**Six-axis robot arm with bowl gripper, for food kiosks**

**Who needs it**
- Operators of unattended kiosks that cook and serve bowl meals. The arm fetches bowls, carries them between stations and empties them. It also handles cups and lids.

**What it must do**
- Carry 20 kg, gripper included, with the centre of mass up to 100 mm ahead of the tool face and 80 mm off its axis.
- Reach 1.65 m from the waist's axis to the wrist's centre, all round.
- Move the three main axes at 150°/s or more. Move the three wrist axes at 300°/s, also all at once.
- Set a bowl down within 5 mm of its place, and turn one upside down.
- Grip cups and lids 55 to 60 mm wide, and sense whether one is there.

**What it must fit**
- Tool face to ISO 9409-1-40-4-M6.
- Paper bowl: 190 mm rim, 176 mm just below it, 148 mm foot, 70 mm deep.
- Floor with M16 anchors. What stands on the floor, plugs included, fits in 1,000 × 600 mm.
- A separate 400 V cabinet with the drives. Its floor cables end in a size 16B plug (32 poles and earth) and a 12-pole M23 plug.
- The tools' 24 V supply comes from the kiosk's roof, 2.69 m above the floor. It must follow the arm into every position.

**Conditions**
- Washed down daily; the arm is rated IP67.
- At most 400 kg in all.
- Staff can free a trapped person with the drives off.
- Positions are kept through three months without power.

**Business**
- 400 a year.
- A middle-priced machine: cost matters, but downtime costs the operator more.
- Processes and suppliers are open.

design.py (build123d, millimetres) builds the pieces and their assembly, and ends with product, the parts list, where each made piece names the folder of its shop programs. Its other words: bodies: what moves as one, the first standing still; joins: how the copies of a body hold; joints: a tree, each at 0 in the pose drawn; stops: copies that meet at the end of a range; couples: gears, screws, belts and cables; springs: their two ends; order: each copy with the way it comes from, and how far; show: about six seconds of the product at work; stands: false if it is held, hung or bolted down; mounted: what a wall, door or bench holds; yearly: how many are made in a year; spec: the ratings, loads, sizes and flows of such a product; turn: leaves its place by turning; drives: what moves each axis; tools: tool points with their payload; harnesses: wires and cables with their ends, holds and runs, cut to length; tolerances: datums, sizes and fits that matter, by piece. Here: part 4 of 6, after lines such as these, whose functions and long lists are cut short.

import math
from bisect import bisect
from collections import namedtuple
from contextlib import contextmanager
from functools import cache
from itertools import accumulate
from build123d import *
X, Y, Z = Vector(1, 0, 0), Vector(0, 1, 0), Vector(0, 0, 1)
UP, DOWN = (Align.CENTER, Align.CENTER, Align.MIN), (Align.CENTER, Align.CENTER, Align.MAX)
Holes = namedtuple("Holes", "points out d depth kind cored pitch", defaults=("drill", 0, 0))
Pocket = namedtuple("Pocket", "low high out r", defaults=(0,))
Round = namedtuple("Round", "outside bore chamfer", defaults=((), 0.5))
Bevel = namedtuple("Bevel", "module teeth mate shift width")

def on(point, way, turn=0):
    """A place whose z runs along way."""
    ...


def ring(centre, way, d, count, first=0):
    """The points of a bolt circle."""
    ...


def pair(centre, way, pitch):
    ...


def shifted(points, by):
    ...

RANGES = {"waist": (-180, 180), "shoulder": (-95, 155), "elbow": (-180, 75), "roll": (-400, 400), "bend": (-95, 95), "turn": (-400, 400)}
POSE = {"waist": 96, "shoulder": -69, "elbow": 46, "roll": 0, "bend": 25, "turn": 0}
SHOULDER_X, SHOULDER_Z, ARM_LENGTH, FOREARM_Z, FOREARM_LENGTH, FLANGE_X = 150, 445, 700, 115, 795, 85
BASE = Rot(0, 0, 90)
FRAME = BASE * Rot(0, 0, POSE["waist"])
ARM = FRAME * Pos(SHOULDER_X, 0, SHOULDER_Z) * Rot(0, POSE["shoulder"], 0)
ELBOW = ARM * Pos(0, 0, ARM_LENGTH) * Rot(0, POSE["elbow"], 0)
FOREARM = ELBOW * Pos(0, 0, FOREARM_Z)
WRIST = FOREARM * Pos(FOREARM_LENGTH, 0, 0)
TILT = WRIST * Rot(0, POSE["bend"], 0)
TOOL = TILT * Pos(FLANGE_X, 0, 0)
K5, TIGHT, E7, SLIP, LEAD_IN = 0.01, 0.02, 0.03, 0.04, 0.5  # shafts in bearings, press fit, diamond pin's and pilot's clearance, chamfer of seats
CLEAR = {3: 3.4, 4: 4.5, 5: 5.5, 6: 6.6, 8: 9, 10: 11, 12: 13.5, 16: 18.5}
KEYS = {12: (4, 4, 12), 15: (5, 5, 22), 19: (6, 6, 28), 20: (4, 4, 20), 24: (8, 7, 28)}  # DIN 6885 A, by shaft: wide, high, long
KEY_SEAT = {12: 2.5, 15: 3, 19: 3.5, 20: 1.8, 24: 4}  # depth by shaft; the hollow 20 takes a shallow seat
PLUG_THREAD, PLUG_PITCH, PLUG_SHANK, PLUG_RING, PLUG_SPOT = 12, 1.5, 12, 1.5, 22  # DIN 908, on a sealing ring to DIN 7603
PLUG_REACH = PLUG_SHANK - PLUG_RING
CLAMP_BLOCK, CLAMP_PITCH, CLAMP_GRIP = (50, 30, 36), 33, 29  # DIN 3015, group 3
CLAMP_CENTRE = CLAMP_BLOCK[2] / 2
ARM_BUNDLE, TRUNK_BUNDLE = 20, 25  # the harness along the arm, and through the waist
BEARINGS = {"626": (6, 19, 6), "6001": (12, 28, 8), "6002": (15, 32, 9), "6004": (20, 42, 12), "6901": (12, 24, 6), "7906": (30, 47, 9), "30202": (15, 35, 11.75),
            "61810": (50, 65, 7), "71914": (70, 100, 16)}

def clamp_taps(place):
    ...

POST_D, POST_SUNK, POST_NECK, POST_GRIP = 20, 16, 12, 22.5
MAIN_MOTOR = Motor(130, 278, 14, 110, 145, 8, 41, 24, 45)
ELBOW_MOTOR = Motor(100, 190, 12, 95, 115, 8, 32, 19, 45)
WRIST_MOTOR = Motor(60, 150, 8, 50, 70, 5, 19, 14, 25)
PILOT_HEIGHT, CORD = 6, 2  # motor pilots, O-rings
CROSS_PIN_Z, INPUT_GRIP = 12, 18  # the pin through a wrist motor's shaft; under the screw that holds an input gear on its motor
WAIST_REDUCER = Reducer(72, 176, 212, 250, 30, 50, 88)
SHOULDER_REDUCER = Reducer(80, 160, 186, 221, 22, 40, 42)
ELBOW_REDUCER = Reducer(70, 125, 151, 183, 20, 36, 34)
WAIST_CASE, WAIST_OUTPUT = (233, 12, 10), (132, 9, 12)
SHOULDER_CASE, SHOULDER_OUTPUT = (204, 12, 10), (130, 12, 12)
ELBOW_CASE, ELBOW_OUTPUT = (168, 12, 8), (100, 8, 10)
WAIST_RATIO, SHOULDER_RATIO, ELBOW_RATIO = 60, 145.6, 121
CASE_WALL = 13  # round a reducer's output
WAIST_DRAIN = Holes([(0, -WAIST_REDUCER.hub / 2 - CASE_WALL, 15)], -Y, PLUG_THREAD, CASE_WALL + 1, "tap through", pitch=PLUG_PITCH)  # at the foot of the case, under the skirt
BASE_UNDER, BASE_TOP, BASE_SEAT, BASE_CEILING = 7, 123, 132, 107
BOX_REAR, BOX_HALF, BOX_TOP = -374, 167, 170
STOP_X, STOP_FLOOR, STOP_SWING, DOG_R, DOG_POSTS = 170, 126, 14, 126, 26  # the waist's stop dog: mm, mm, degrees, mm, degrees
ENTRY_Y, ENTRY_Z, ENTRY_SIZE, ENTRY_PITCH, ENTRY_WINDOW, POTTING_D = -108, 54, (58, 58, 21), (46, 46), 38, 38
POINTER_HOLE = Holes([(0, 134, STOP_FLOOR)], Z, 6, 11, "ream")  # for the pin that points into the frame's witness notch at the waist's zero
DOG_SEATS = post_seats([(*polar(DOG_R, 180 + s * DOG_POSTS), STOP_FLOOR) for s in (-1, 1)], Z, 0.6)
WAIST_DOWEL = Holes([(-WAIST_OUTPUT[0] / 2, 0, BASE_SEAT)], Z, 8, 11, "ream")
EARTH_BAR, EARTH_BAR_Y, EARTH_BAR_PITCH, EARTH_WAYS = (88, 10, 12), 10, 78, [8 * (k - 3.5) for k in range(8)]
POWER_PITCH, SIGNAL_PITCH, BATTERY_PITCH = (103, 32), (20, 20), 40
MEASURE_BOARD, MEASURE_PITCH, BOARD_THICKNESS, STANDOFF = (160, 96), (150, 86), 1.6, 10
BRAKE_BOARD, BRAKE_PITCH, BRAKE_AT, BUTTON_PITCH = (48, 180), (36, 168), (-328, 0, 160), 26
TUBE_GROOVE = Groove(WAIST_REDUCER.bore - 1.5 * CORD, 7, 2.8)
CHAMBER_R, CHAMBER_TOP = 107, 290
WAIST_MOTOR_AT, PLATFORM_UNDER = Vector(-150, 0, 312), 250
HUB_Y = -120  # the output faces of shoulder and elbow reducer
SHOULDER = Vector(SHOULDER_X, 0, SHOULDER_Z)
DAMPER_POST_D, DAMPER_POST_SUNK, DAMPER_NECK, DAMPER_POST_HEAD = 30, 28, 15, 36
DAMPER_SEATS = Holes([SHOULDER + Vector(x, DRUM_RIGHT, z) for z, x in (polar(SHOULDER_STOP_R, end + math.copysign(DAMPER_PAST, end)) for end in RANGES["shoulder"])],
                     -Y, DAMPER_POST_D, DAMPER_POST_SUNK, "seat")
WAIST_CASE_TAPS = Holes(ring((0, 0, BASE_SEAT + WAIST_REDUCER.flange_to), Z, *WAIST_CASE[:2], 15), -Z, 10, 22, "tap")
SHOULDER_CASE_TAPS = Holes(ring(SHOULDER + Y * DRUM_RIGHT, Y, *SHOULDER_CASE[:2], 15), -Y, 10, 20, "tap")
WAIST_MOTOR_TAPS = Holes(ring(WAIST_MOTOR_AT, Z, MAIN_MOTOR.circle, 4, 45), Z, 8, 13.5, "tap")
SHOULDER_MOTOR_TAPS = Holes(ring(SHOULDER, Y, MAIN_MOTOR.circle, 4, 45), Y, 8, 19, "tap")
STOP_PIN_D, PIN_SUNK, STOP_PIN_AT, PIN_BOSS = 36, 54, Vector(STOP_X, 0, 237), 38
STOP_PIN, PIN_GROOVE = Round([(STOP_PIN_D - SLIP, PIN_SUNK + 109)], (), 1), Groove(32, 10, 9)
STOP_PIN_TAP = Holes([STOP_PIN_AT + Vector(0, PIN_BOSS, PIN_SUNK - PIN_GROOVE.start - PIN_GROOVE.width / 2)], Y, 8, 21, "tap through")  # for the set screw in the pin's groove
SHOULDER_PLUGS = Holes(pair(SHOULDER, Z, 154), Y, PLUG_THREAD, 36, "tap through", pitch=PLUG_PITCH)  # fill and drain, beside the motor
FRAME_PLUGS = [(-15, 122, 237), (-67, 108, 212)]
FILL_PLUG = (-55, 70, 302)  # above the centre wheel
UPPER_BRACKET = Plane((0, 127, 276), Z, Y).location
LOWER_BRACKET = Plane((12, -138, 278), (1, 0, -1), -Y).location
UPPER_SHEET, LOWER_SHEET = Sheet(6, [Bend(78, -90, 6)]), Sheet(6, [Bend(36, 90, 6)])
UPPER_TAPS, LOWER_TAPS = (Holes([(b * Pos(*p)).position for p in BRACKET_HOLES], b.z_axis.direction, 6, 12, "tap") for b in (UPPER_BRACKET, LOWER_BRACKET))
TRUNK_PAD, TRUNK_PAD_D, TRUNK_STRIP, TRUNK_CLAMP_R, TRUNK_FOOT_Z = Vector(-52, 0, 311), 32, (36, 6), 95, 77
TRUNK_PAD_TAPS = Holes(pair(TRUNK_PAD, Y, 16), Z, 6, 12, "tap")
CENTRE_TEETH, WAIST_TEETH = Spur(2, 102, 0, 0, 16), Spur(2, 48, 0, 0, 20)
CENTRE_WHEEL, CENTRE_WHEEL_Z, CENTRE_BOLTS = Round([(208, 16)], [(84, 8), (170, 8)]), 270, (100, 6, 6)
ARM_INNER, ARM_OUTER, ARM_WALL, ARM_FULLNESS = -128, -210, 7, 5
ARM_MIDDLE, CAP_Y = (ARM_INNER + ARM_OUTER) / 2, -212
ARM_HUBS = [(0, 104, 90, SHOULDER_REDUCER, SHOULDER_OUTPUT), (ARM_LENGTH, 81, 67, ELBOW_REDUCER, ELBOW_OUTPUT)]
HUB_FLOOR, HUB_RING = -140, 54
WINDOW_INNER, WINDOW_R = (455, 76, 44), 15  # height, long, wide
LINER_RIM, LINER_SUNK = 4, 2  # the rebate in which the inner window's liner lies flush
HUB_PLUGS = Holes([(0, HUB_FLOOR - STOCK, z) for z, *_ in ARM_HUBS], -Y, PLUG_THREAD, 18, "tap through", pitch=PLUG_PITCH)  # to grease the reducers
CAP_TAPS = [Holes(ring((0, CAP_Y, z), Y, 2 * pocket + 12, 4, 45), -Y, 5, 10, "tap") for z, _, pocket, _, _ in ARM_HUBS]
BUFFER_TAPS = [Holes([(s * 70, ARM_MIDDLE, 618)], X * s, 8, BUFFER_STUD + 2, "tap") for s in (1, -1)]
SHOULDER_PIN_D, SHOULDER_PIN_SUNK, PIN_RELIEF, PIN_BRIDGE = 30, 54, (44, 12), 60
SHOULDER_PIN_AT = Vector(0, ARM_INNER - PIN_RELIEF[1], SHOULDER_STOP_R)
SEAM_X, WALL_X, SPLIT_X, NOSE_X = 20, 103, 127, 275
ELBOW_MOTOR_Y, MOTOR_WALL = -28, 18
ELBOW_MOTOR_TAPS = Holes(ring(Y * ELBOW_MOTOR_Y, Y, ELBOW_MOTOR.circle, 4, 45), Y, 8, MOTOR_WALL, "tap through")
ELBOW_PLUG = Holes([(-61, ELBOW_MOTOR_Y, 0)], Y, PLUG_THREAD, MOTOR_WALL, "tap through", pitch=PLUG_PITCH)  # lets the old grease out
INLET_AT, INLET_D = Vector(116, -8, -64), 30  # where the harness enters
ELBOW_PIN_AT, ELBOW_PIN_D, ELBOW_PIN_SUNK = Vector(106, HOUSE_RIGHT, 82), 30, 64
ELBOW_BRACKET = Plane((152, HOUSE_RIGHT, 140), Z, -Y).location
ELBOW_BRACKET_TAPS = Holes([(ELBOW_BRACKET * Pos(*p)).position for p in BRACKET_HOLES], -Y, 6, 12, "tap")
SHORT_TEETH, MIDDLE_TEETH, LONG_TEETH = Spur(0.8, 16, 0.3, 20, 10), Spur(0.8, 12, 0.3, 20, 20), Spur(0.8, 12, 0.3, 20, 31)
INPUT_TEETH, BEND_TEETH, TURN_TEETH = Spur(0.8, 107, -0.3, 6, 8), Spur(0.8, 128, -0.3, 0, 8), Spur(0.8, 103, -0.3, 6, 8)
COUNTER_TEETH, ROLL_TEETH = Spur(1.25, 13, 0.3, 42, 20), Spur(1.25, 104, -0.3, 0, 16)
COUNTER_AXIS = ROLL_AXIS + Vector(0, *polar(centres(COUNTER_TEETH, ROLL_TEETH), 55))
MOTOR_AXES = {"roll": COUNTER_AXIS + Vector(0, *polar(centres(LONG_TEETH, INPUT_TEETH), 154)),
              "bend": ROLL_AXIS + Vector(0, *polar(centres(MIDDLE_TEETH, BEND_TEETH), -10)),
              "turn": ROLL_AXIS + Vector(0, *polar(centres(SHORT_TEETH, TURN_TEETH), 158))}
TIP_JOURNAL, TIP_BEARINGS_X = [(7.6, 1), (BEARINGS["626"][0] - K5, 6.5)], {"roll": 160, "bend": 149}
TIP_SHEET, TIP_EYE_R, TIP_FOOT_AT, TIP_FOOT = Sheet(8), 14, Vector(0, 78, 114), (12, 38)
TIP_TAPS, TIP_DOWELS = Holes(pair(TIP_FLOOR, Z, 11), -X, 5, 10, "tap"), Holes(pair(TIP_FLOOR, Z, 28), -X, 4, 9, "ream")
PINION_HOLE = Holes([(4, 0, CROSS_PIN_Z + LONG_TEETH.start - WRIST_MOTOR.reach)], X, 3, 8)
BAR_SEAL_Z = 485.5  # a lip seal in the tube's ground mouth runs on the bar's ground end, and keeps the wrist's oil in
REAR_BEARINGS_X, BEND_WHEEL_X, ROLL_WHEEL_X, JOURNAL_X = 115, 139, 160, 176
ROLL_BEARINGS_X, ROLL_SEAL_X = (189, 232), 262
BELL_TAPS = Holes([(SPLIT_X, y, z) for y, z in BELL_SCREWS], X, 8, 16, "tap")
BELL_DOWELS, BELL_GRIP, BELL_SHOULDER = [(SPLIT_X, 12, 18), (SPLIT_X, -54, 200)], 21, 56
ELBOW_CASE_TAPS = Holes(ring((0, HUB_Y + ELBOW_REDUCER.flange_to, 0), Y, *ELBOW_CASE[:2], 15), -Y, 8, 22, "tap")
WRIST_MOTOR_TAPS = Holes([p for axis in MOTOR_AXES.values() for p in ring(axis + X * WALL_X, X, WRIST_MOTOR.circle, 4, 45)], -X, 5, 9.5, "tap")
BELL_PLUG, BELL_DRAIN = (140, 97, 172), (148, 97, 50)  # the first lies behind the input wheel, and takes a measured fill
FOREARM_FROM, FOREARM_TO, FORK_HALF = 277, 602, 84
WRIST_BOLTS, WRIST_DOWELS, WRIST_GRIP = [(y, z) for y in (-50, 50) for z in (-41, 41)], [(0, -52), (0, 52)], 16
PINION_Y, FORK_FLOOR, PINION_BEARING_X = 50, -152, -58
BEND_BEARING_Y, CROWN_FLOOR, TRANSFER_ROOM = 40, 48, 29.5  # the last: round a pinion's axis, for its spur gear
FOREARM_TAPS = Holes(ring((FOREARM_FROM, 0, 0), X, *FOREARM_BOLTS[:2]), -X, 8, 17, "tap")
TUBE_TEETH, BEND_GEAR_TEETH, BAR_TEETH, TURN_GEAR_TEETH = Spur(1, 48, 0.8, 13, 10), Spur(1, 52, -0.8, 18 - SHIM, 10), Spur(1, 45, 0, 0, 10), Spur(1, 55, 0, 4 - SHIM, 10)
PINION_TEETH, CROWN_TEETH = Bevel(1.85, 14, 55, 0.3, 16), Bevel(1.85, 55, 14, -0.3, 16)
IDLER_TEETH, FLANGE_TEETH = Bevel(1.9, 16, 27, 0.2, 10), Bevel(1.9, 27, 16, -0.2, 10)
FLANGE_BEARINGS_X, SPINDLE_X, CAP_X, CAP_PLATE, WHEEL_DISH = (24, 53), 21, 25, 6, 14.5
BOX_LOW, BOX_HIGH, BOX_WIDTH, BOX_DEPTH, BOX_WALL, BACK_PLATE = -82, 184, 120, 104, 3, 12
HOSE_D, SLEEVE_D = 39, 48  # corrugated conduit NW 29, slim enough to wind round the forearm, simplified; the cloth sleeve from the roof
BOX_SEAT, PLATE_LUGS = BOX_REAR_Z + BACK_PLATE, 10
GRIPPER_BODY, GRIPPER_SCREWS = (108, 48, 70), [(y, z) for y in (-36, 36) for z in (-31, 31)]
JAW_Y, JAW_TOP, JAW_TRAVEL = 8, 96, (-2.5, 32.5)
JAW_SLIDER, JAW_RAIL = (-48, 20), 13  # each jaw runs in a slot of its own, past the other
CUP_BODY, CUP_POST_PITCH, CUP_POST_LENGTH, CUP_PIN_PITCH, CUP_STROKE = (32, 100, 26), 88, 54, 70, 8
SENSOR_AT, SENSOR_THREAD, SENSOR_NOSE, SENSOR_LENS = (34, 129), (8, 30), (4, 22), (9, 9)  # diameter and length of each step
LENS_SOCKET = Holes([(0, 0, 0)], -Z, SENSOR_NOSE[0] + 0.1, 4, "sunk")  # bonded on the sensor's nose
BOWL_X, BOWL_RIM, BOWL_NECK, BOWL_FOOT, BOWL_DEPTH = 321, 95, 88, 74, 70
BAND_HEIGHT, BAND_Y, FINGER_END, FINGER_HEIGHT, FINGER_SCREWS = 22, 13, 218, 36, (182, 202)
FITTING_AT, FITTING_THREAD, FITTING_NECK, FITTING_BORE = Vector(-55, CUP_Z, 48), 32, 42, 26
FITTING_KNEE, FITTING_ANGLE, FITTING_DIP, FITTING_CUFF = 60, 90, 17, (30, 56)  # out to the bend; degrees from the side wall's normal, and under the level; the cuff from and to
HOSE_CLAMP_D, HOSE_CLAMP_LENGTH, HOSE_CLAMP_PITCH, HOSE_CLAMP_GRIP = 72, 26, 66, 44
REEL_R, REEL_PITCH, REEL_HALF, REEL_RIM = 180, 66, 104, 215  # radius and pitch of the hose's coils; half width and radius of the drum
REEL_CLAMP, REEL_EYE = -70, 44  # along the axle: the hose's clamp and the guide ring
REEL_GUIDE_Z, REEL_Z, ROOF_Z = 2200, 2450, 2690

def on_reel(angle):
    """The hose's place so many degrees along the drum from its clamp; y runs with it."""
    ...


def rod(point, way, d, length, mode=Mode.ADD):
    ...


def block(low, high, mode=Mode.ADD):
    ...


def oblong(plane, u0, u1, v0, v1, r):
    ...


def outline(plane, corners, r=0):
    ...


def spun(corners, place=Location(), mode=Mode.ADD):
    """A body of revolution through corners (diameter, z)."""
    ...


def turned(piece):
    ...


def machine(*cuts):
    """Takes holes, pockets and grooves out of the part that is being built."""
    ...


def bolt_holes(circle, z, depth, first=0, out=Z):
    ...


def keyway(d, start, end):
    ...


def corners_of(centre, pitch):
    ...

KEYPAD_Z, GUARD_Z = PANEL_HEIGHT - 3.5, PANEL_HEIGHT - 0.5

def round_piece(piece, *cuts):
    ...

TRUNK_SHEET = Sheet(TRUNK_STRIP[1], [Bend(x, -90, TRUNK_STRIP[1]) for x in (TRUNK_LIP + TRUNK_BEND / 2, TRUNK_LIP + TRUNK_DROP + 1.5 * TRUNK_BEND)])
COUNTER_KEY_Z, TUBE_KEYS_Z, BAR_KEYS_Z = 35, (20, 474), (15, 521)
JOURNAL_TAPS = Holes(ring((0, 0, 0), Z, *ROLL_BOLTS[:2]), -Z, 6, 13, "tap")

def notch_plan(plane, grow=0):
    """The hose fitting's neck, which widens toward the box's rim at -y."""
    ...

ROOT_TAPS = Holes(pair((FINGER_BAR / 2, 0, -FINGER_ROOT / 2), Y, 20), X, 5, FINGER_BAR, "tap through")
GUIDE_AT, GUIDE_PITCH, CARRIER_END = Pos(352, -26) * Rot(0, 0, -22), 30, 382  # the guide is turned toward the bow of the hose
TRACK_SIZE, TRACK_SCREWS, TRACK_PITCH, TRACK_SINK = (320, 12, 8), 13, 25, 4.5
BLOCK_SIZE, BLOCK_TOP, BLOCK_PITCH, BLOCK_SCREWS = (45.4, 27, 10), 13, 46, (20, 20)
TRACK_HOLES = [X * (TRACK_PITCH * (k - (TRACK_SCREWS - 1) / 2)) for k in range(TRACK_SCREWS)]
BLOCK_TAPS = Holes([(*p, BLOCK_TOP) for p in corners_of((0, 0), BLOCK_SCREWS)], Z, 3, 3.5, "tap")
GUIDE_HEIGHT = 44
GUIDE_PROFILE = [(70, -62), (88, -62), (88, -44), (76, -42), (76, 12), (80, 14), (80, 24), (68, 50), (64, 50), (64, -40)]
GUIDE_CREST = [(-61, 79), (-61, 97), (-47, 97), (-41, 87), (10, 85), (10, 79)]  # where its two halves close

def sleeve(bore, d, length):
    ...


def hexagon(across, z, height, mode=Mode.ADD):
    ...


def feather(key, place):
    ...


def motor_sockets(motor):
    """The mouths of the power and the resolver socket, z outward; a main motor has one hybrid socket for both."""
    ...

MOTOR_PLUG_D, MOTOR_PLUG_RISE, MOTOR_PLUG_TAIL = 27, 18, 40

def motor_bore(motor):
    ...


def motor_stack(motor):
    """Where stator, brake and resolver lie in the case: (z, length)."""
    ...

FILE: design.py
@cache
def motor_case(motor):
    half, cap = motor.side / 2, round(0.2 * motor.length)
    with BuildPart() as part:
        extrude(oblong(Plane.XY, -half, half, -half, half, max(0.1 * motor.side, 9)), -motor.flange)
        with BuildSketch(Plane.XY.offset(-motor.flange)) as section:
            Rectangle(motor.side, 2 * motor.notch)
            Rectangle(2 * motor.notch, motor.side)
            fillet(section.vertices(), motor.side / 26)
        extrude(amount=motor.flange - motor.length)
        fillet(part.edges().group_by(Axis.Z)[0], motor.side / 40)
        with BuildSketch(Plane.XY.offset(cap - motor.length)):  # seam of the end cap
            Rectangle(2 * motor.side, 2 * motor.side)
            add(offset(section.sketch, -1, mode=Mode.PRIVATE), mode=Mode.SUBTRACT)
        extrude(amount=1.5, mode=Mode.SUBTRACT)
        if motor is MAIN_MOTOR:
            with BuildSketch(Plane.XY.offset(-motor.flange)):  # flutes along the stator's housing
                with PolarLocations(half, 4), GridLocations(0, 56, 1, 2):
                    Rectangle(4, 5)
            extrude(amount=motor.flange + cap - motor.length, mode=Mode.SUBTRACT)
            for x, y in corners_of((0, 0), (104, 62)):  # heads of the end cap's screws
                machine(Holes([(x, y, -motor.length)], -Z, 10, 3, "ring", 8.5))
                rod((x, y, -motor.length), Z, 4, 2.5, Mode.SUBTRACT)
        pilot, groove = motor.pilot - SLIP, motor.pilot - 1.5 * CORD
        spun([(0, 0), (pilot, 0), (pilot, 1.6), (groove, 1.6), (groove, 4.4), (pilot, 4.4), (pilot, 5.5), (pilot - 1, PILOT_HEIGHT), (0, PILOT_HEIGHT)])
        for mouth, plug in zip(motor_sockets(motor), (MOTOR_PLUG_D - 0.4,) if motor is MAIN_MOTOR else (18, 15)):
            with Locations(mouth):
                Cylinder(plug / 2 + 2, 11, align=DOWN)
                Cylinder(plug / 2 + 0.2, 10.2, align=DOWN, mode=Mode.SUBTRACT)
                Cylinder(plug / 2 - 4.5, 11, align=DOWN)
        rod((0, 0, 6 - motor.length), Z, motor_bore(motor), motor.length - motor.flange - 10, Mode.SUBTRACT)
        rod((0, 0, 3 - motor.length), Z, motor.shaft + 0.06, motor.length + PILOT_HEIGHT, Mode.SUBTRACT)
        machine(bolt_holes((motor.circle, 4, motor.screw), 0, motor.flange, 45))
    return part.part


@cache
def motor_ring(motor, k):
    """Stator (0), brake (1) or resolver (2)."""
    z, length = motor_stack(motor)[k]
    bore, d = motor.shaft + 1 if k else 0.6 * motor_bore(motor), motor_bore(motor)
    with BuildPart() as part:
        spun([(bore, z), (d, z), (d, z + length), (bore, z + length)])
    return part.part


def shaft_tap(motor):
    """DIN 332 D."""
    return Holes([Z * motor.reach], Z, *((8, 19) if motor is MAIN_MOTOR else (6, 16)), "tap")


@cache
def motor_rotor(motor):
    z, length = motor_stack(motor)[0]
    with BuildPart() as part:
        rod((0, 0, 3.05 - motor.length), Z, motor.shaft, motor.length + motor.reach - 3.05)
        rod((0, 0, z), Z, 0.6 * motor_bore(motor) - 1, length)
        rod((0, 0, z), Z, motor.shaft + 6, -z - motor.flange - 4.05)
        if motor is WRIST_MOTOR:
            rod((0, 0, motor.reach), -Z, 8, 21, Mode.SUBTRACT)
            rod((-motor.shaft, 0, CROSS_PIN_Z), X, PINION_HOLE.d, 2 * motor.shaft, Mode.SUBTRACT)
        else:
            key = KEYS[motor.shaft]
            feather(key, Pos(motor.shaft / 2 - KEY_SEAT[motor.shaft], 0, motor.reach - 3 - key[2] / 2))
            machine(shaft_tap(motor))
        if motor is MAIN_MOTOR:
            rod((0, 0, PILOT_HEIGHT + 0.5), Z, 30, 2.5)  # shoulder for a pinion
    return part.part


def reducer_parting(reducer, play):
    """The face between case and carrier, with the two main bearings' shoulders."""
    d, waist, length = reducer.hub + 2 * play - SLIP, reducer.hub - 14 + 2 * play, reducer.length
    return [(d, 6), (d, 24 + play), (waist, 24 + play), (waist, length - 14 - play), (d, length - 14 - play), (d, length - 2)]


@cache
def reducer_case(reducer, bolts):
    body, flange, groove, z = reducer.body - SLIP, reducer.flange - SLIP, reducer.body - 1.5 * CORD, reducer.flange_to
    with BuildPart() as part:
        nose, seal = reducer.hub + 2 * CASE_WALL - SLIP, [(body, z + 4.6), (groove, z + 4.6), (groove, z + 7.4), (body, z + 7.4)]
        spun([(nose, 6), (nose, reducer.flange_from), (flange, reducer.flange_from), (flange, z), (body, z), *seal, (body, reducer.length - 1), (body - 2, reducer.length),
              (reducer.hub + 2, reducer.length), *reducer_parting(reducer, 0.04)[::-1]])
        machine(bolt_holes(bolts, z, z - reducer.flange_from, 15))
        if reducer is WAIST_REDUCER:
            machine(WAIST_DRAIN)
    return part.part


def output_taps(bolts):
    return Holes(ring((0, 0, 0), Z, *bolts[:2]), -Z, bolts[2], 22, "tap")


@cache
def reducer_carrier(reducer, bolts):
    with BuildPart() as part:
        spun([(reducer.bore, 0), (reducer.hub - 1, 0), (reducer.hub - SLIP, 0.5), *reducer_parting(reducer, 0)[1:], (reducer.bore, reducer.length - 2)])
        machine(output_taps(bolts))
        if reducer is WAIST_REDUCER:
            rod((0, 0, 55.96), Z, reducer.bore + 12.08, 10.08, Mode.SUBTRACT)  # the input sleeve's bearing
            machine(WAIST_DOWEL._replace(points=shifted(WAIST_DOWEL.points, -Z * BASE_SEAT), out=-Z))
    return part.part


SLEEVE_TOP = CENTRE_WHEEL_Z - BASE_SEAT
SLEEVE_TAPS = Holes(ring((0, 0, SLEEVE_TOP), Z, *CENTRE_BOLTS[:2]), Z, 6, 12, "tap through")


@cache
def make_waist_reducer_input():
    d = WAIST_REDUCER.bore - 0.08
    return round_piece(Round([(d, 56), (WAIST_REDUCER.bore + 12, 10), (d, SLEEVE_TOP - 78), (116, 12), (84 - SLIP, 7)], [(72, SLEEVE_TOP + 7)]), SLEEVE_TAPS, Holes([(0, 0, 0)], -Z, 90, 10))


@cache
def reducer_input(reducer, motor, motor_z):
    with BuildPart() as part:
        rod((0, 0, 10), Z, reducer.bore - 0.08, motor_z - 20)
        rod((0, 0, motor_z), -Z, motor.shaft, motor.reach, Mode.SUBTRACT)
        keyway(motor.shaft, motor_z - motor.reach, motor_z)
        end = motor_z - motor.reach
        machine(Holes([Z * 10], -Z, CLEAR[shaft_tap(motor).d], end - 10), Holes([Z * 10], -Z, 15, end - INPUT_GRIP - 10, "sunk"))
    return part.part


@cache
def spring_pin(d, length):
    return round_piece(Round([(d, length)], [(0.6 * d, length)], 0.3))


@cache
def make_locknut():
    with BuildPart() as part:
        spun([(70, 0), (92, 0), (92, 9), (79, 12), (70, 12)])
        with PolarLocations(46, 4):
            Box(7, 8, 12, align=UP, mode=Mode.SUBTRACT)
    return part.part


@cache
def make_oil_plug():
    with BuildPart() as part:
        spun([(0, -PLUG_REACH), (PLUG_THREAD, -PLUG_REACH), (PLUG_THREAD, 0), (16, 0), (16, PLUG_RING), (17, PLUG_RING), (17, PLUG_RING + 3), (0, PLUG_RING + 3)])
        rod(-Z * PLUG_REACH, -Z, 6, 3)  # magnet
        hexagon(6, PLUG_RING + 3, -7, Mode.SUBTRACT)
    return part.part


@cache
def make_taper_plug():
    with BuildPart() as part:
        rod((0, 0, 0), -Z, PLUG_THREAD, 10)
        hexagon(6, 0, -5, Mode.SUBTRACT)
    return part.part


@cache
def cable_clamp(bore):  # its two halves as one
    with BuildPart() as part:
        Box(*CLAMP_BLOCK, align=UP)
        fillet(part.edges().filter_by(Axis.Z), 6)
        half = CLAMP_BLOCK[1] / 2
        spun([(0, -half), (bore + 3, -half), (bore, 5 - half), (bore, half - 5), (bore + 3, half), (0, half)], on(Z * CLAMP_CENTRE, Y), Mode.SUBTRACT)
        mouths = pair(Z * CLAMP_BLOCK[2], X, CLAMP_PITCH)
        machine(Holes(mouths, Z, CLEAR[6], CLAMP_BLOCK[2]), Holes(mouths, Z, 11, CLAMP_BLOCK[2] - CLAMP_GRIP, "sunk"))
    return part.part


@cache
def make_cable_entry():  # its halves, their seal and the gasket as one
    long, wide, high = ENTRY_SIZE
    with BuildPart() as part:
        extrude(oblong(Plane.XY, -long / 2, long / 2, -wide / 2, wide / 2, 4), high)
        rod((0, 0, 0), Z, POTTING_D - 0.6, high, Mode.SUBTRACT)
        machine(Holes([(*p, high) for p in corners_of((0, 0), ENTRY_PITCH)], Z, CLEAR[4], high))
    return part.part


@cache
def make_trunk_potting():
    """The sleeve stops on each side, a comb spreads the wires, and the resin fills all room between them."""
    return sleeve(TRUNK_BUNDLE, POTTING_D, ENTRY_SIZE[2])


@cache
def make_earth_bar():
    long, wide, high = EARTH_BAR
    with BuildPart() as part:
        Box(long, wide, high, align=UP)
        for x in EARTH_WAYS:
            rod((x, wide / 2, high - 4), Y, 4, 3)  # its terminal's screw
        machine(Holes([(x, 0, high) for x in EARTH_WAYS], Z, 4, 9), Holes(pair(Z * high, X, EARTH_BAR_PITCH), Z, CLEAR[4], high))
    return part.part


@cache
def make_power_socket():
    """Bulkhead housing, size 16B; its flange lies on z = 0."""
    with BuildPart() as part:
        extrude(oblong(Plane.XY, -56.5, 56.5, -22, 22, 4), 4)
        extrude(oblong(Plane.XY, -46.5, 46.5, -20, 20, 5), 29)
        extrude(oblong(Plane.XY, -38, 38, -17, 17, 2), -12)
        machine(Pocket((-43, -17, 14), (43, 17, 29), Z, 3), Holes([(*p, 4) for p in corners_of((0, 0), POWER_PITCH)], Z, CLEAR[4], 4))
    return part.part


@cache
def make_signal_socket():
    """M23 panel socket."""
    with BuildPart() as part:
        extrude(oblong(Plane.XY, -14, 14, -14, 14, 3), 3)
        spun([(0, -10), (18, -10), (18, 0), (22, 0), (22, 22), (18, 22), (18, 10), (0, 10)])
        machine(Holes([(*p, 3) for p in corners_of((0, 0), SIGNAL_PITCH)], Z, CLEAR[3], 3))
    return part.part


@cache
def make_battery():
    with BuildPart() as part:
        extrude(oblong(Plane.XY, -16, 16, -24, 24, 4), 3)
        extrude(oblong(Plane.XY, -17, 17, -10, 10, 8), 56)
        machine(Holes(pair(Z * 3, Y, BATTERY_PITCH), Z, CLEAR[3], 3))
    return part.part


@cache
def make_standoff():
    with BuildPart() as part:
        hexagon(5.5, 0, STANDOFF)
        rod((0, 0, 0), -Z, 3, 3)
        rod((0, 0, STANDOFF), -Z, 3, 7, Mode.SUBTRACT)
    return part.part


@cache
def make_brake_button():
    with BuildPart() as part:
        Box(12, 12, 4, align=UP)
        rod((0, 0, 4), Z, 10, BOX_TOP + KEYPAD_Z - BRAKE_AT[2] - BOARD_THICKNESS - 4.3)
    return part.part


def jaw_slider(start, end, half, top, play=0, mode=Mode.ADD, y=0):
    """The T-shaped foot of a gripper's jaw, or its slot."""
    block((start, y - half - 3 - play, top - 12 - play), (end, y + half + 3 + play, top - 6 + play), mode)
    block((start, y - half - play, top - 6), (end, y + half + play, top + 1), mode)


JAW_PINION_R = 5


def jaw_rack(start, end, top):
    """The two jaws' racks lie under their feet, on either side of one pinion."""
    block((start, JAW_PINION_R + 0.1, top - 17), (end, 9, top - 12.4))
    block((end - 6, JAW_PINION_R + 0.1, top - 17), (end, 9, top - 12))


def rack_room(half, top):
    block((-half, -9.2, top - 17.2), (half, 9.2, top - 11.9), Mode.SUBTRACT)
    rod((0, 0, top - 18.44), Z, 2 * JAW_PINION_R + 0.06, 2, Mode.SUBTRACT)


@cache
def jaw_pinion():
    return round_piece(Round([(2 * JAW_PINION_R, 6.3)], (), 0.1))


def m8_socket(mouth):
    spun([(5, 0), (11.2, 0), (11.2, -7.2), (5, -7.2)], mouth, Mode.SUBTRACT)


BOWL_SOCKET, REAR_SOCKET = on((0, GRIPPER_BODY[1] / 2, 52), Y), on((0, 0, 0), -Z)
JAW_BASE = BOX_SEAT + GRIPPER_BODY[2]
JAW_CHEEK = JAW_SLIDER[1] - BAND_Y
JAW_SCREWS = shifted(ROOT_TAPS.points, Vector(JAW_Y + JAW_CHEEK, 0, JAW_TOP))


@cache
def make_bowl_gripper():
    with BuildPart() as part:
        with Locations((0, 0, BOX_SEAT)):
            Box(*GRIPPER_BODY, align=UP)
            Box(84, 74, 8, align=UP)
        start, end = (x + travel for x, travel in zip(JAW_SLIDER, JAW_TRAVEL))
        jaw_slider(start, end, 4, JAW_BASE, 0.04, Mode.SUBTRACT, JAW_RAIL)
        jaw_slider(-end, -start, 4, JAW_BASE, 0.04, Mode.SUBTRACT, -JAW_RAIL)
        rack_room(end, JAW_BASE)
        m8_socket(BOWL_SOCKET)
        machine(Holes([(*p, BOX_SEAT) for p in GRIPPER_SCREWS], -Z, CLEAR[5], 8))
    return part.part

@cache
def make_bowl_jaw():
    with BuildPart() as part:
        jaw_slider(*JAW_SLIDER, 4, JAW_BASE, y=JAW_RAIL)
        jaw_rack(-40, 12, JAW_BASE)
        block((BAND_Y, -FINGER_HEIGHT / 2, JAW_BASE + 1.3), (JAW_SLIDER[1], FINGER_HEIGHT / 2, JAW_TOP))
        block((BAND_Y, 0, JAW_BASE + 0.5), (JAW_SLIDER[1], FINGER_HEIGHT / 2, JAW_TOP))
        machine(Holes(JAW_SCREWS, X, CLEAR[5], JAW_CHEEK), Holes(JAW_SCREWS, X, 11.2, 2.85, "countersink"))
    return part.part


CUP_JAW_TAP = Holes([(CUP_PIN_PITCH / 2, 0, CUP_BODY[2] + 8)], Z, 5, 8, "tap")


@cache
def make_cup_gripper():
    wide, long, high = CUP_BODY
    with BuildPart() as part:
        Box(long, wide, high, align=UP)
        for start, end in ((22 - CUP_STROKE, 39), (-39, CUP_STROKE - 22)):
            jaw_slider(start, end, 6, high, 0.04, Mode.SUBTRACT)
        rack_room(32, high)
        m8_socket(REAR_SOCKET)
        mouths = pair(Z * high, X, CUP_POST_PITCH)
        machine(Holes(mouths, Z, CLEAR[4], high), Holes(mouths, Z, 8, high - 8, "sunk"))
    return part.part


@cache
def make_cup_jaw():
    with BuildPart() as part:
        jaw_slider(22, 39, 6, CUP_BODY[2])
        jaw_rack(-20, 30, CUP_BODY[2])
        block((28, -6, CUP_BODY[2]), (39, 6, CUP_BODY[2] + 8))
        machine(CUP_JAW_TAP)
    return part.part


@cache
def make_cup_sensor():
    with BuildPart() as part:
        turned(Round([SENSOR_THREAD, SENSOR_NOSE], (), 0.1))
        m8_socket(REAR_SOCKET)
    return part.part


@cache
def make_cup_sensor_lens():
    with BuildPart() as part:
        turned(Round([SENSOR_LENS], (), 1.5))
        machine(LENS_SOCKET)
    return part.part


# The fitting's z points out of the box and its y forward; its cuff points back and down
FITTING_MOUTH = Pos(0, 0, FITTING_KNEE) * Rot(0, 0, FITTING_DIP) * Rot(FITTING_ANGLE, 0, 0)
FITTING_NUT, FITTING_STUB = (FITTING_THREAD, 36, 6), 12


@cache
def make_hose_fitting():
    (start, end), neck = FITTING_CUFF, BOX_WIDTH / 2 + FITTING_AT.X
    with BuildPart() as part:
        extrude(notch_plan(Plane.XY), neck, dir=Z)
        rod((0, 0, 0), -Z, FITTING_THREAD, FITTING_STUB)
        with BuildLine(mode=Mode.PRIVATE) as path:
            FilletPolyline((0, 0, 0), Z * FITTING_KNEE, (FITTING_MOUTH * Pos(0, 0, start)).position, radius=26)
        spun([(0, start - 3), (HOSE_D + 6, start - 3), (HOSE_D + 10, start), (HOSE_D + 10, end), (HOSE_D, end), (HOSE_D, start), (0, start)], FITTING_MOUTH)
        for d, mode in ((FITTING_THREAD + 2, Mode.ADD), (FITTING_BORE, Mode.SUBTRACT)):
            sweep(Face(Wire.make_circle(d / 2)), path.wire(), mode=mode)
        rod((0, 0, 0), -Z, FITTING_BORE, FITTING_STUB, Mode.SUBTRACT)
    return part.part


@cache
def hose_clamp(d):  # its two halves as one
    centre, half = HOSE_CLAMP_D / 2, HOSE_CLAMP_LENGTH / 2
    with BuildPart() as part:
        rod((-half, 0, centre), X, HOSE_CLAMP_D, HOSE_CLAMP_LENGTH)
        fillet(part.edges().filter_by(GeomType.CIRCLE), 1.5)
        extrude(oblong(Plane.XY, -8, 8, -HOSE_CLAMP_PITCH / 2 - 7, HOSE_CLAMP_PITCH / 2 + 7, 6), HOSE_CLAMP_GRIP)
        rod((-half, 0, centre), X, d - 0.4, HOSE_CLAMP_LENGTH, Mode.SUBTRACT)
        mouths = pair(Z * HOSE_CLAMP_D, Y, HOSE_CLAMP_PITCH)
        machine(Holes(mouths, Z, CLEAR[6], HOSE_CLAMP_D), Holes(mouths, Z, 11, HOSE_CLAMP_D - HOSE_CLAMP_GRIP, "sunk"))
    return part.part


def make_hose_clamp():
    return hose_clamp(HOSE_D)


def make_hose_collar():
    return hose_clamp(SLEEVE_D)


def track_section(play=0):
    """The ball guide's track, with a raceway in each flank."""
    length, wide, high = TRACK_SIZE
    w = wide / 2 + play
    side = [(w, 0), (w, high - 3.5 + play), (w - 1, high - 3.5 + play), (w - 1, high - 1.5 - play), (w, high - 1.5 - play), (w, high + play)]
    return outline(Plane.YZ.offset(-length / 2), side + [(-y, z) for y, z in side[::-1]])


@cache
def make_ball_track():
    length, _, high = TRACK_SIZE
    with BuildPart() as part:
        extrude(track_section(), length, dir=X)
        mouths = shifted(TRACK_HOLES, Z * high)
        machine(Holes(mouths, Z, 3.5, high), Holes(mouths, Z, 6, TRACK_SINK, "sunk"))
    return part.part


@cache
def make_ball_block():
    with BuildPart() as part:
        with Locations(Z * BLOCK_TOP):
            Box(*BLOCK_SIZE, align=DOWN)
        extrude(track_section(SLIP), TRACK_SIZE[0], dir=X, mode=Mode.SUBTRACT)
        machine(BLOCK_TAPS)
    return part.part


GUIDE_FOOT_TAPS = Holes(pair((0, 0, 0), X, GUIDE_PITCH), -Z, 6, 12, "tap")


@cache
def make_hose_guide():
    with BuildPart() as part:
        extrude(oblong(Plane.XY, -24, 24, -16, 16, 5), GUIDE_HEIGHT - 30)
        axis = on((0, 0, GUIDE_HEIGHT), X)
        spun(GUIDE_PROFILE, axis)
        for x in range(-36, 10, 12):  # ribs
            spun([(74, x), (79, x), (79, x + 4), (74, x + 4)], axis)
        extrude(outline(Plane.XZ, GUIDE_CREST, 2), 6, both=True)
        machine(Holes([(-54, 6, GUIDE_HEIGHT + 47)], Y, 5, 12))
        machine(GUIDE_FOOT_TAPS)
    return part.part


REEL_SOCKET, REEL_AXLE = on_reel(0) * on((-34, -130, 0), (0.5, 0.87, 0)), 35


@cache
def make_hose_reel_frame():
    roof, guide, arm = ROOF_Z - REEL_Z, REEL_GUIDE_Z - REEL_Z, REEL_HALF + 10
    with BuildPart() as part:
        extrude(oblong(Plane.XZ.offset(-roof), -90, 90, -arm - 40, arm + 40, 12), 8, dir=-Y)
        machine(Holes([(x, roof, z) for x, z in corners_of((0, 0), (140, 2 * arm + 46))], Y, CLEAR[10], 8))
        for z in (arm, -arm - 6):  # cheeks, with the arms of the guide ring
            with BuildSketch(Plane.XY.offset(z)):
                add(outline(Plane.XY, [(-40, 0), (40, 0), (80, roof), (-80, roof)]))
                SlotCenterPoint((-REEL_R / 2, guide / 2), (0, 0), 44)
            extrude(amount=6)
        block((-REEL_R - 15, guide - 5, -arm), (15 - REEL_R, guide + 5, arm))
        with Locations(on((-REEL_R, guide, REEL_EYE), Y)):
            Cylinder(52, 20, mode=Mode.SUBTRACT)
            Torus(56, 18)
        rod(-Z * arm, Z, REEL_AXLE, 2 * arm)
        for side, d, length in ((Z, 220, 56), (-Z, 120, 90)):  # housings of the spring and the slip rings
            spun([(0, 0), (d, 0), (d, length - 8), (d - 16, length), (0, length)], on(side * arm, side))
        rod((0, 50, -arm - 50), Y, 16, 24)  # socket for the kiosk's tool supply
    return part.part


@cache
def make_hose_reel_drum():
    barrel, hub = 2 * REEL_R - SLEEVE_D - 1, REEL_HALF + 9.9
    side = [(REEL_AXLE + 0.06, hub), (70, hub), (70, REEL_HALF + 3), (2 * REEL_RIM, REEL_HALF + 3), (2 * REEL_RIM, REEL_HALF), (barrel, REEL_HALF)]
    with BuildPart() as part:
        spun(side + [(d, -z) for d, z in side[::-1]])
        clamp_axis = on_reel(0) * on((0, 0, 0), Y)
        for d, mode in ((SLEEVE_D + 10, Mode.ADD), (SLEEVE_D - 0.4, Mode.SUBTRACT)):
            with Locations(clamp_axis):
                Cylinder(d / 2, HOSE_CLAMP_LENGTH, mode=mode)
        with Locations(REEL_SOCKET * Pos(-16, 0, 0)):
            Box(60, 28, 20, align=DOWN)
        spun([(6, 0), (15.4, 0), (15.4, -10.2), (6, -10.2)], REEL_SOCKET, Mode.SUBTRACT)
    return part.part


@cache
def make_bowl():
    """Its rim lies on z = 0."""
    with BuildPart() as part:
        neck = 2 * BOWL_NECK - 0.1
        spun([(0, -BOWL_DEPTH), (2 * BOWL_FOOT, -BOWL_DEPTH), (neck, 0), (2 * BOWL_RIM, 0), (2 * BOWL_RIM, 2), (neck - 2, 2), (2 * BOWL_FOOT - 2, 1 - BOWL_DEPTH), (0, 1 - BOWL_DEPTH)])
    return part.part


@cache
def make_grommet():
    ribs = [(INLET_D + 1.5, 3), (INLET_D, 2)] * 3
    return round_piece(Round([(INLET_D, 1), *ribs, (40, 5)], [(ARM_BUNDLE + 1, 21)], 1))


@cache
def insert(d, length):
    with BuildPart() as part:
        spun([(d, 0), (d + 1, 0), (d + 1, -length), (d, -length)])
    return part.part


# ---------------------------------------------------------------- where each copy goes, in the order of assembly
# Cap screws are of class 12.9, and all screws go in with medium thread-locker. The faces between elbow and roll housing, journal and forearm,
# forearm and fork, and those of the tilt housing's two hubs, close metal to metal on a film of flange sealant, which is left out

COPIES, JOINS, ORDER, JOINTS, COUPLES, SCREWS, MOTORS, CLAMPS = {}, [], [[]], [], [], {}, {}, {}
KEY_NAMES = {12: "Key", 15: "Bevel key", 20: "Tube key"}


def copy(piece, body, place):
    name = f"{piece}-{len(places(piece)) + 1}"
    COPIES[name] = (piece, body, place)
    return name


def places(piece):
    return [place for kind, _, place in COPIES.values() if kind == piece]


def point(frame, p=(0, 0, 0)):
    return [round(v, 4) for v in (frame * Pos(Vector(p))).position]


def way(frame, direction=Z):
    return [round(v, 7) for v in ((frame * Pos(Vector(direction))).position - frame.position).normalized()]


def step(names, direction, travel):
    ORDER[-1].append({"put": list(names), "from": direction, "travel": travel})


@contextmanager
def group(name, direction, travel):
    ORDER.append([])
    yield
    steps = ORDER.pop()
    ORDER[-1].append({"group": name, "steps": steps})
    step(["@" + name], direction, travel)


def fit(piece, body, place, direction=Z, travel=80, **joins):
    """One copy, put in from a direction of its own frame, and how it is joined to what."""
    name = copy(piece, body, place)
    step([name], way(place, direction), travel)
    JOINS.extend([name, other, how] for how, other in joins.items())
    return name


def fit_all(piece, body, spots, travel=40, direction=Z, **joins):
    names = [copy(piece, body, place) for place in spots]
    step(names, way(spots[0], direction), travel)
    JOINS.extend([name, other, how] for name in names for how, other in joins.items())
    return names


def over(frame, holes, height=0):
    return [frame * on(Vector(p) + holes.out * height, holes.out) for p in holes.points]


def screws(body, frame, taps, grip, length, standard="ISO4762"):
    piece = {"ISO4762": "Cap screw", "ISO7380": "Button screw", "ISO10642": "Countersunk screw"}[standard] + f" M{taps.d}x{length}"
    SCREWS[piece] = {"bought": f"{standard} M{taps.d}x{length}"}
    return fit_all(piece, body, over(frame, taps, grip), length + 20)


def bearing(size, place, body, shaft, housing_body, direction=Z, travel=60, seat=None):
    """The rings are pressed on the shaft and into the seat that are named; the others are push fits."""
    names = [copy(f"Bearing {size} inner", body, place), copy(f"Bearing {size} outer", housing_body, place)]
    step(names, way(place, direction), travel)
    JOINS.extend([name, other, "press"] for name, other in zip(names, (shaft, seat)) if other)


def bend_bearing(side, journal):
    """It is pressed on its journal first; a sleeve over the journal then presses the outer ring into the fork."""
    place = WRIST * on(side * BEND_BEARING_Y, side)
    fit("Bend shim", "tilt housing", place * Pos(0, 0, BEARINGS["61810"][2]), -Z)
    bearing("61810", place, "tilt housing", journal, "forearm", -Z, seat="Wrist fork-1")


def stretch(piece, body, place):
    """A ring that is opened over a shaft, into its groove."""
    ORDER[-1].append({"put": [copy(piece, body, place)], "in_place": "opened"})


def face_ring(bore, body, place):
    fit(f"O-ring {bore}", body, place * Pos(0, 0, -0.375 * CORD), travel=40)


def clamp(name, piece, body, place, length=40):
    CLAMPS[name] = {"by": fit(piece, body, place, travel=45), "at": point(place, Z * CLAMP_CENTRE), "along": way(place, Y),
                    "after": screws(body, Location(), clamp_taps(place), CLAMP_GRIP, length)[0]}


def locate(body, frame, points, into):
    """A round dowel and a diamond pin, whose relief points at the dowel; both stand half out along x."""
    first, second = shifted(points, -X * 8)
    fit("Dowel 6x16", body, frame * on(first, X), travel=40, press=into)
    fit("Diamond pin 6x16", body, frame * Plane(second, first - second, X).location, travel=40, press=into)


def key(body, shaft, name, d, z):
    fit(KEY_NAMES[d], body, shaft * Pos(d / 2 - KEY_SEAT[d], 0, z), X, 5, press=name)


def hinge(name, parent, body, place, axis=Z):
    JOINTS.append({"name": name, "type": "hinge", "on": parent, "moves": body, "at": point(place), "axis": way(place, axis)})
    if name in RANGES:
        JOINTS[-1]["range"] = [end - POSE[name] for end in RANGES[name]]


def slide(name, parent, place, axis, low, high, **more):
    JOINTS.append({"name": name, "type": "slide", "on": parent, "moves": name, "at": point(place), "axis": way(place, axis), "range": [low, high], **more})


def geared(name, parent, place, gear, drive, mate_place, mate, between):
    """A body that turns with its gear: gives its place, turned so that the teeth mesh."""
    bevel = isinstance(gear, Bevel)
    pitch = place.position + place.z_axis.direction + mate_place.z_axis.direction if bevel else (place.position + mate_place.position) / 2
    angles = [math.degrees(math.atan2(p.Y, p.X)) for p in ((at.inverse() * Pos(pitch)).position for at in (place, mate_place))]
    own, other = (at.z_axis.direction.cross(pitch - at.position) for at in (place, mate_place))
    ratio = math.copysign(mate.teeth / gear.teeth, own.dot(other))
    hinge(name, parent, name, place)
    COUPLES.append({"follows": name, "drive": drive, "ratio": ratio, "between": between})
    return place * Rot(0, 0, (angles[0] - ratio * angles[1] - 180 / gear.teeth) % (360 / gear.teeth))


for name, parent, body, frame, axis in (("waist", "base", "frame", FRAME, Z), ("shoulder", "frame", "lower arm", ARM, Y), ("elbow", "lower arm", "elbow housing", ELBOW, Y),
                                        ("roll", "elbow housing", "forearm", FOREARM, X), ("bend", "forearm", "tilt housing", TILT, Y), ("turn", "tilt housing", "flange", TOOL, X)):
    hinge(name, parent, body, frame, axis)

WAIST_UNIT, SHOULDER_UNIT, ELBOW_UNIT = Pos(0, 0, BASE_SEAT), on((0, HUB_Y, 0), Y), on((0, HUB_Y, ARM_LENGTH), Y)
hinge("centre gear", "frame", "centre gear", FRAME * WAIST_UNIT)
hinge("shoulder rotor", "frame", "shoulder rotor", FRAME * on(SHOULDER, Y))
hinge("elbow rotor", "elbow housing", "elbow rotor", ELBOW * on((0, 0, 0), Y))
for name, follower, ratio in (("Waist", "centre gear", -WAIST_RATIO), ("Shoulder", "shoulder rotor", SHOULDER_RATIO), ("Elbow", "elbow rotor", -ELBOW_RATIO)):
    COUPLES.append({"follows": follower, "drive": name.lower(), "ratio": ratio, "between": [f"{name} reducer input-1", f"{name} reducer carrier-1"], "unit": True})

CENTRE_WHEEL_AT = FRAME * Pos(0, 0, CENTRE_WHEEL_Z)
WAIST_PINION_AT = geared("waist rotor", "frame", FRAME * Pos(WAIST_MOTOR_AT - Z * MAIN_MOTOR.reach), WAIST_TEETH,
                         "centre gear", CENTRE_WHEEL_AT, CENTRE_TEETH, ["Waist pinion-1", "Centre wheel-1"])
ROLL_WHEEL_AT = FOREARM * on(X * ROLL_WHEEL_X, X)
COUNTERSHAFT_AT = geared("countershaft", "elbow housing", ELBOW * on(COUNTER_AXIS + X * REAR_BEARINGS_X, X), COUNTER_TEETH,
                         "roll", ROLL_WHEEL_AT, ROLL_TEETH, ["Countershaft-1", "Roll wheel-1"])
BEND_CROWN_AT = TILT * on(Y * PINION_Y, Y)
BEND_PINION_AT = geared("bend pinion", "forearm", WRIST * on(Y * PINION_Y, -X), PINION_TEETH, "bend", BEND_CROWN_AT, CROWN_TEETH, ["Bevel pinion-1", "Bevel wheel-1"])
TUBE_AT = geared("bend tube", "forearm", FOREARM * on(X * BEND_WHEEL_X, X), TUBE_TEETH, "bend pinion", BEND_PINION_AT, BEND_GEAR_TEETH, ["Tube gear-1", "Bend gear-1"])
FLANGE_AT = TILT * on((0, 0, 0), X)
SPINDLE_AT = FLANGE_AT * Pos(0, 0, SPINDLE_X)
IDLER_AT = geared("idler", "tilt housing", TILT * on((0, 0, 0), -Y), IDLER_TEETH, "turn", FLANGE_AT, FLANGE_TEETH, ["Idler pinion-1", "Flange wheel-1"])
TURN_CROWN_AT = IDLER_AT * Pos(0, 0, PINION_Y)
TURN_PINION_AT = geared("turn pinion", "forearm", WRIST * on(-Y * PINION_Y, -X), PINION_TEETH, "idler", TURN_CROWN_AT, CROWN_TEETH, ["Bevel pinion-2", "Bevel wheel-2"])
BAR_AT = geared("turn bar", "forearm", FOREARM * on(X * REAR_BEARINGS_X, X), BAR_TEETH, "turn pinion", TURN_PINION_AT, TURN_GEAR_TEETH, ["Bar gear-1", "Turn gear-1"])
WRIST_ROTORS = {
    name: geared(f"{name} rotor", "elbow housing", ELBOW * on(MOTOR_AXES[name] + X * WALL_X, X), *train) for name, *train in (
        ("roll", LONG_TEETH, "countershaft", COUNTERSHAFT_AT, INPUT_TEETH, ["Long pinion-1", "Input wheel-1"]),
        ("bend", MIDDLE_TEETH, "bend tube", TUBE_AT, BEND_TEETH, ["Middle pinion-1", "Bend wheel-1"]),
        ("turn", SHORT_TEETH, "turn bar", BAR_AT, TURN_TEETH, ["Short pinion-1", "Turn wheel-1"]))}


def fit_motor(joint, size, motor, body, place, rotor=None, pinion=None):
    """A motor gets its O-ring and pinion on the bench, and goes in shaft first."""
    with group(f"{joint} motor", way(place, -Z), motor.reach + (220 if motor is ELBOW_MOTOR else 50)):
        names = [copy(f"{size} motor {part}", body, place) for part in ("case", "stator", "brake", "resolver")] + [copy(f"{size} motor rotor", f"{joint} rotor", rotor or place)]
        step(names, way(place), 10)
        stretch(f"O-ring {motor.pilot - 3}", body, place * Pos(0, 0, PILOT_HEIGHT / 2))
        if motor is WRIST_MOTOR:
            fit(pinion, f"{joint} rotor", rotor * Pos(0, 0, motor.reach - LONG_TEETH.start), glue=names[-1])
            fit("Spring pin", f"{joint} rotor", rotor * on((-motor.shaft / 2, 0, CROSS_PIN_Z), X), travel=20, press=names[-1])
        elif pinion:
            fit(pinion, f"{joint} rotor", WAIST_PINION_AT, -Z)
            fit("End washer", f"{joint} rotor", rotor * Pos(0, 0, motor.reach))
            screws(f"{joint} rotor", rotor, shaft_tap(motor), 3, 16, "ISO7380")
    if not pinion:
        screws(f"{joint} rotor", place, shaft_tap(motor), INPUT_GRIP, 30)
    MOTORS[joint] = (names, [place * mouth for mouth in motor_sockets(motor)])


def fit_reducer(name, reducer, parts):
    """parts: body and place of case, carrier and input."""
    names = [copy(f"{name} reducer {part}", *where) for part, where in zip(("case", "carrier", "input"), parts)]
    step(names, way(parts[0][1]), 10)
    stretch(f"O-ring {reducer.body - 3}", parts[0][0], parts[0][1] * Pos(0, 0, reducer.flange_to + 6))


# Base and waist
fit("Base", "base", BASE)
with group("cable tube", way(BASE), 80):
    fit("Cable tube", "base", BASE * Pos(0, 0, BASE_SEAT - 4))
    stretch(f"O-ring {TUBE_GROOVE.d:g}", "base", BASE * Pos(0, 0, BASE_SEAT - 4 + TUBE_GROOVE.start + TUBE_GROOVE.width / 2))
fit("Diamond pin 8x20", "base", over(BASE, WAIST_DOWEL, -10)[0], press="Base-1")
fit("Dowel 6x40", "base", over(BASE, POINTER_HOLE, -10)[0], press="Base-1")
fit("Stop dog", "stop dog", BASE * Pos(0, 0, STOP_FLOOR))
fit_all("Stop post", "base", over(BASE, DOG_SEATS[1]), 50)
screws("base", BASE, DOG_SEATS[1], POST_GRIP, 35)
hinge("stop dog", "base", "stop dog", BASE * Pos(0, 0, STOP_FLOOR))
JOINTS[-1].update(range=[-STOP_SWING, STOP_SWING], holds_by="load")  # it lies where the stop pin last pushed it
with group("frame", way(BASE), 200):
    fit("Frame", "frame", FRAME)
    fit("Waist seal", "frame", FRAME * Pos(0, 0, CHAMBER_TOP), -Z, 150, press="Frame-1")
    with group("waist reducer", way(FRAME, -Z), 150):
        fit_reducer("Waist", WAIST_REDUCER, [("frame", FRAME * WAIST_UNIT), ("base", BASE * WAIST_UNIT), ("centre gear", FRAME * WAIST_UNIT)])
        fit("Taper plug", "frame", over(FRAME * WAIST_UNIT, WAIST_DRAIN, -0.5)[0], travel=30)
        fit("Centre wheel", "centre gear", CENTRE_WHEEL_AT)
        screws("centre gear", FRAME * WAIST_UNIT, SLEEVE_TAPS, 8, 20)
    screws("frame", FRAME, WAIST_CASE_TAPS, 20, 40)
    fit("Stop pin", "frame", FRAME * on(STOP_PIN_AT + Z * PIN_SUNK, -Z), travel=160)
    fit("Set screw", "frame", over(FRAME, STOP_PIN_TAP, PIN_GROOVE.d / 2 + 16 - PIN_BOSS)[0], travel=40)
screws("base", BASE * WAIST_UNIT, output_taps(WAIST_OUTPUT), BASE_SEAT - BASE_CEILING - 2, 40)
TRUNK_CARRIER = FRAME * Pos(TRUNK_PAD)
ORDER[-1].append({"put": [copy("Trunk carrier", "frame", TRUNK_CARRIER)], "path": [point(FRAME, X * 37), [0, 0, -330]]})  # up the tube, then over its pad
screws("frame", FRAME, TRUNK_PAD_TAPS, TRUNK_SHEET.thickness, 16)
fit_motor("waist", "Main", MAIN_MOTOR, "frame", FRAME * on(WAIST_MOTOR_AT, -Z, -90), WAIST_PINION_AT * Pos(0, 0, MAIN_MOTOR.reach) * Rot(180, 0, 0), "Waist pinion")
screws("frame", FRAME, WAIST_MOTOR_TAPS, MAIN_MOTOR.flange, 25)
fit_all("Oil plug", "frame", [FRAME * on(p, Y) for p in FRAME_PLUGS])
fit("Oil plug", "frame", FRAME * Pos(FILL_PLUG), travel=20)

# Shoulder
SHOULDER_CASE_AT = FRAME * Pos(SHOULDER) * SHOULDER_UNIT
with group("shoulder reducer", way(FRAME, -Y), 120):
    fit_reducer("Shoulder", SHOULDER_REDUCER, [("frame", SHOULDER_CASE_AT), ("lower arm", ARM * SHOULDER_UNIT), ("shoulder rotor", SHOULDER_CASE_AT * Rot(0, 0, 180))])
screws("frame", FRAME, SHOULDER_CASE_TAPS, 18, 35)
fit_all("Oil plug", "frame", over(FRAME, SHOULDER_PLUGS))
fit_motor("shoulder", "Main", MAIN_MOTOR, "frame", FRAME * on(SHOULDER, -Y, 180))
screws("frame", FRAME, SHOULDER_MOTOR_TAPS, MAIN_MOTOR.flange, 30)
fit_all("Damper", "frame", over(FRAME, DAMPER_SEATS))
fit_all("Damper post", "frame", over(FRAME, DAMPER_SEATS, -DAMPER_POST_SUNK), 60, press="Frame-1")
for piece, bracket, taps in (("Upper cable bracket", UPPER_BRACKET, UPPER_TAPS), ("Lower cable bracket", LOWER_BRACKET, LOWER_TAPS)):
    fit(piece, "frame", FRAME * bracket)
    screws("frame", FRAME, taps, UPPER_SHEET.thickness, 16)
with group("lower arm", way(ARM, -Y), 60):
    fit("Lower arm", "lower arm", ARM)
    fit("Shoulder stop pin", "lower arm", ARM * on(SHOULDER_PIN_AT - Y * SHOULDER_PIN_SUNK, Y), press="Lower arm-1")
    fit_all("Taper plug", "lower arm", over(ARM, HUB_PLUGS))
    for z, *_ in ARM_HUBS:
        face_ring(HUB_RING, "lower arm", ARM * on((0, HUB_Y, z), Y))
    for tap in BUFFER_TAPS:
        fit("Elbow buffer", "lower arm", over(ARM, tap)[0], travel=50)
    fit("Window liner", "lower arm", ARM * Plane((0, ARM_INNER - LINER_SUNK, WINDOW_INNER[0]), -X, Y).location, glue="Lower arm-1")
screws("lower arm", ARM * SHOULDER_UNIT, output_taps(SHOULDER_OUTPUT), HUB_Y - HUB_FLOOR, 40)

# The upper arm is built on a bench
JOURNAL_AT, ALONG = FOREARM * on(X * JOURNAL_X, X), FOREARM * on((0, 0, 0), X)
ELBOW_PIN_PLACE = ELBOW * on(ELBOW_PIN_AT + Y * ELBOW_PIN_SUNK, -Y)
WRIST_PINIONS = {"roll": "Long pinion", "bend": "Middle pinion", "turn": "Short pinion"}
TIP_BEARINGS = {name: ELBOW * on(MOTOR_AXES[name] + X * x, X) for name, x in TIP_BEARINGS_X.items()}

with group("upper arm", way(ELBOW, Y), 60):
    fit("Elbow housing", "elbow housing", ELBOW)
    fit("Elbow stop pin", "elbow housing", ELBOW_PIN_PLACE, travel=110, press="Elbow housing-1")
    locate("elbow housing", ELBOW, BELL_DOWELS, "Elbow housing-1")
    with group("elbow reducer", way(ELBOW, -Y), 110):
        fit_reducer("Elbow", ELBOW_REDUCER, [("elbow housing", ELBOW * SHOULDER_UNIT), ("lower arm", ARM * ELBOW_UNIT), ("elbow rotor", ELBOW * SHOULDER_UNIT * Rot(0, 0, 180))])
    screws("elbow housing", ELBOW, ELBOW_CASE_TAPS, 16, 35)
    fit("Taper plug", "elbow housing", over(ELBOW, ELBOW_PLUG)[0], travel=40)
    fit_motor("elbow", "Elbow", ELBOW_MOTOR, "elbow housing", ELBOW * on(Y * ELBOW_MOTOR_Y, -Y, 180))
    screws("elbow housing", ELBOW, ELBOW_MOTOR_TAPS, ELBOW_MOTOR.flange, 30)
    with group("roll unit", way(FOREARM, X), 60):
        fit("Roll housing", "elbow housing", ELBOW)
        for x, side in zip(ROLL_BEARINGS_X, (-Z, Z)):
            bearing("71914", ALONG * Pos(0, 0, x), "forearm", "Journal-1", "elbow housing", side, 90, "Roll housing-1")
        bearing("6001", COUNTERSHAFT_AT * Pos(0, 0, 63), "countershaft", None, "elbow housing", -Z, 70, "Roll housing-1")
        bearing("626", TIP_BEARINGS["roll"], "roll rotor", None, "elbow housing", -Z, seat="Roll housing-1")
        for pin, spot in zip(("Dowel 4x16", "Diamond pin 4x16"), over(ELBOW, TIP_DOWELS, -8)):
            fit(pin, "elbow housing", spot * Rot(0, 0, 90), travel=50, press="Roll housing-1")
        fit("Roll seal", "elbow housing", ALONG * Pos(0, 0, ROLL_SEAL_X), press="Roll housing-1")
        with group("forearm", way(FOREARM, X), 120):
            fit("Forearm", "forearm", FOREARM)
            fit("Journal", "forearm", JOURNAL_AT, -Z)
            screws("forearm", FOREARM, FOREARM_TAPS, 16, 30)
            fit("Tube seal", "forearm", ALONG * Pos(0, 0, FOREARM_TO - 21), press="Forearm-1")
            bearing("6004", ALONG * Pos(0, 0, FOREARM_TO - 12), "bend tube", "Bend tube-1", "forearm")
            fit("Bend tube", "bend tube", TUBE_AT, -Z, 470)
            fit("Tube seal", "forearm", JOURNAL_AT * Pos(0, 0, 18), -Z, press="Journal-1")
            bearing("6004", JOURNAL_AT * Pos(0, 0, 4), "bend tube", "Bend tube-1", "forearm", -Z, 70)
            for z in TUBE_KEYS_Z:
                key("bend tube", TUBE_AT, "Bend tube-1", 20, z)
            fit("Tube gear", "bend tube", TUBE_AT * Pos(0, 0, FOREARM_TO - BEND_WHEEL_X), press="Bend tube-1")
            locate("forearm", FOREARM, [(FOREARM_TO, y, z) for y, z in WRIST_DOWELS], "Forearm-1")
        fit("Locknut", "forearm", JOURNAL_AT * Pos(0, 0, 1), -Z)
        fit("Roll wheel", "forearm", ROLL_WHEEL_AT, -Z)
        screws("forearm", JOURNAL_AT, JOURNAL_TAPS, 9, 20)
        with group("pinion bracket", way(FOREARM, -X), 50):
            fit("Pinion bracket", "elbow housing", ELBOW * on(X * TIP_BEARINGS_X["bend"], X))
            bearing("626", TIP_BEARINGS["bend"], "bend rotor", None, "elbow housing", -Z, seat="Pinion bracket-1")
        screws("elbow housing", ELBOW, TIP_TAPS, TIP_SHEET.thickness, 16)
        with group("countershaft", way(FOREARM, -X), 80):
            fit("Countershaft", "countershaft", COUNTERSHAFT_AT)
            key("countershaft", COUNTERSHAFT_AT, "Countershaft-1", 12, COUNTER_KEY_Z)
            fit("Input wheel", "countershaft", COUNTERSHAFT_AT * Pos(0, 0, 28), -Z, press="Countershaft-1")
            fit("Countershaft spacer", "countershaft", COUNTERSHAFT_AT * Pos(0, 0, 8), -Z)
            bearing("6001", COUNTERSHAFT_AT, "countershaft", "Countershaft-1", "elbow housing", -Z)
        fit("Bend wheel", "bend tube", TUBE_AT, -Z, press="Bend tube-1")
        fit("Turn bar", "turn bar", BAR_AT, travel=540)
        fit("Bar seal", "bend tube", TUBE_AT * Pos(0, 0, BAR_SEAL_Z), press="Bend tube-1")
        key("turn bar", BAR_AT, "Turn bar-1", 12, BAR_KEYS_Z[1])
        fit("Bar gear", "turn bar", BAR_AT * Pos(0, 0, 514), press="Turn bar-1")
        key("turn bar", BAR_AT, "Turn bar-1", 12, BAR_KEYS_Z[0])
        fit("Turn wheel", "turn bar", BAR_AT * Pos(0, 0, 8), -Z, press="Turn bar-1")
        bearing("6001", BAR_AT, "turn bar", "Turn bar-1", "elbow housing", -Z)
    screws("elbow housing", ELBOW, BELL_TAPS, BELL_GRIP, 35)
    for name, rotor in WRIST_ROTORS.items():
        fit_motor(name, "Wrist", WRIST_MOTOR, "elbow housing", ELBOW * on(MOTOR_AXES[name] + X * WALL_X, X), rotor, WRIST_PINIONS[name])
    screws("elbow housing", ELBOW, WRIST_MOTOR_TAPS, WRIST_MOTOR.flange, 16)
    fit("Lower cable bracket", "elbow housing", ELBOW * ELBOW_BRACKET)
    screws("elbow housing", ELBOW, ELBOW_BRACKET_TAPS, LOWER_SHEET.thickness, 16)
    fit_all("Oil plug", "elbow housing", [ELBOW * on(p, Y) for p in (BELL_PLUG, BELL_DRAIN)])
screws("lower arm", ARM * ELBOW_UNIT, output_taps(ELBOW_OUTPUT), HUB_Y - HUB_FLOOR, 35)
for piece, (z, *_), taps in zip(("Shoulder cap", "Elbow cap"), ARM_HUBS, CAP_TAPS):
    fit(piece, "lower arm", ARM * on((0, CAP_Y, z), -Y))
    screws("lower arm", ARM, taps, 2, 10, "ISO7380")
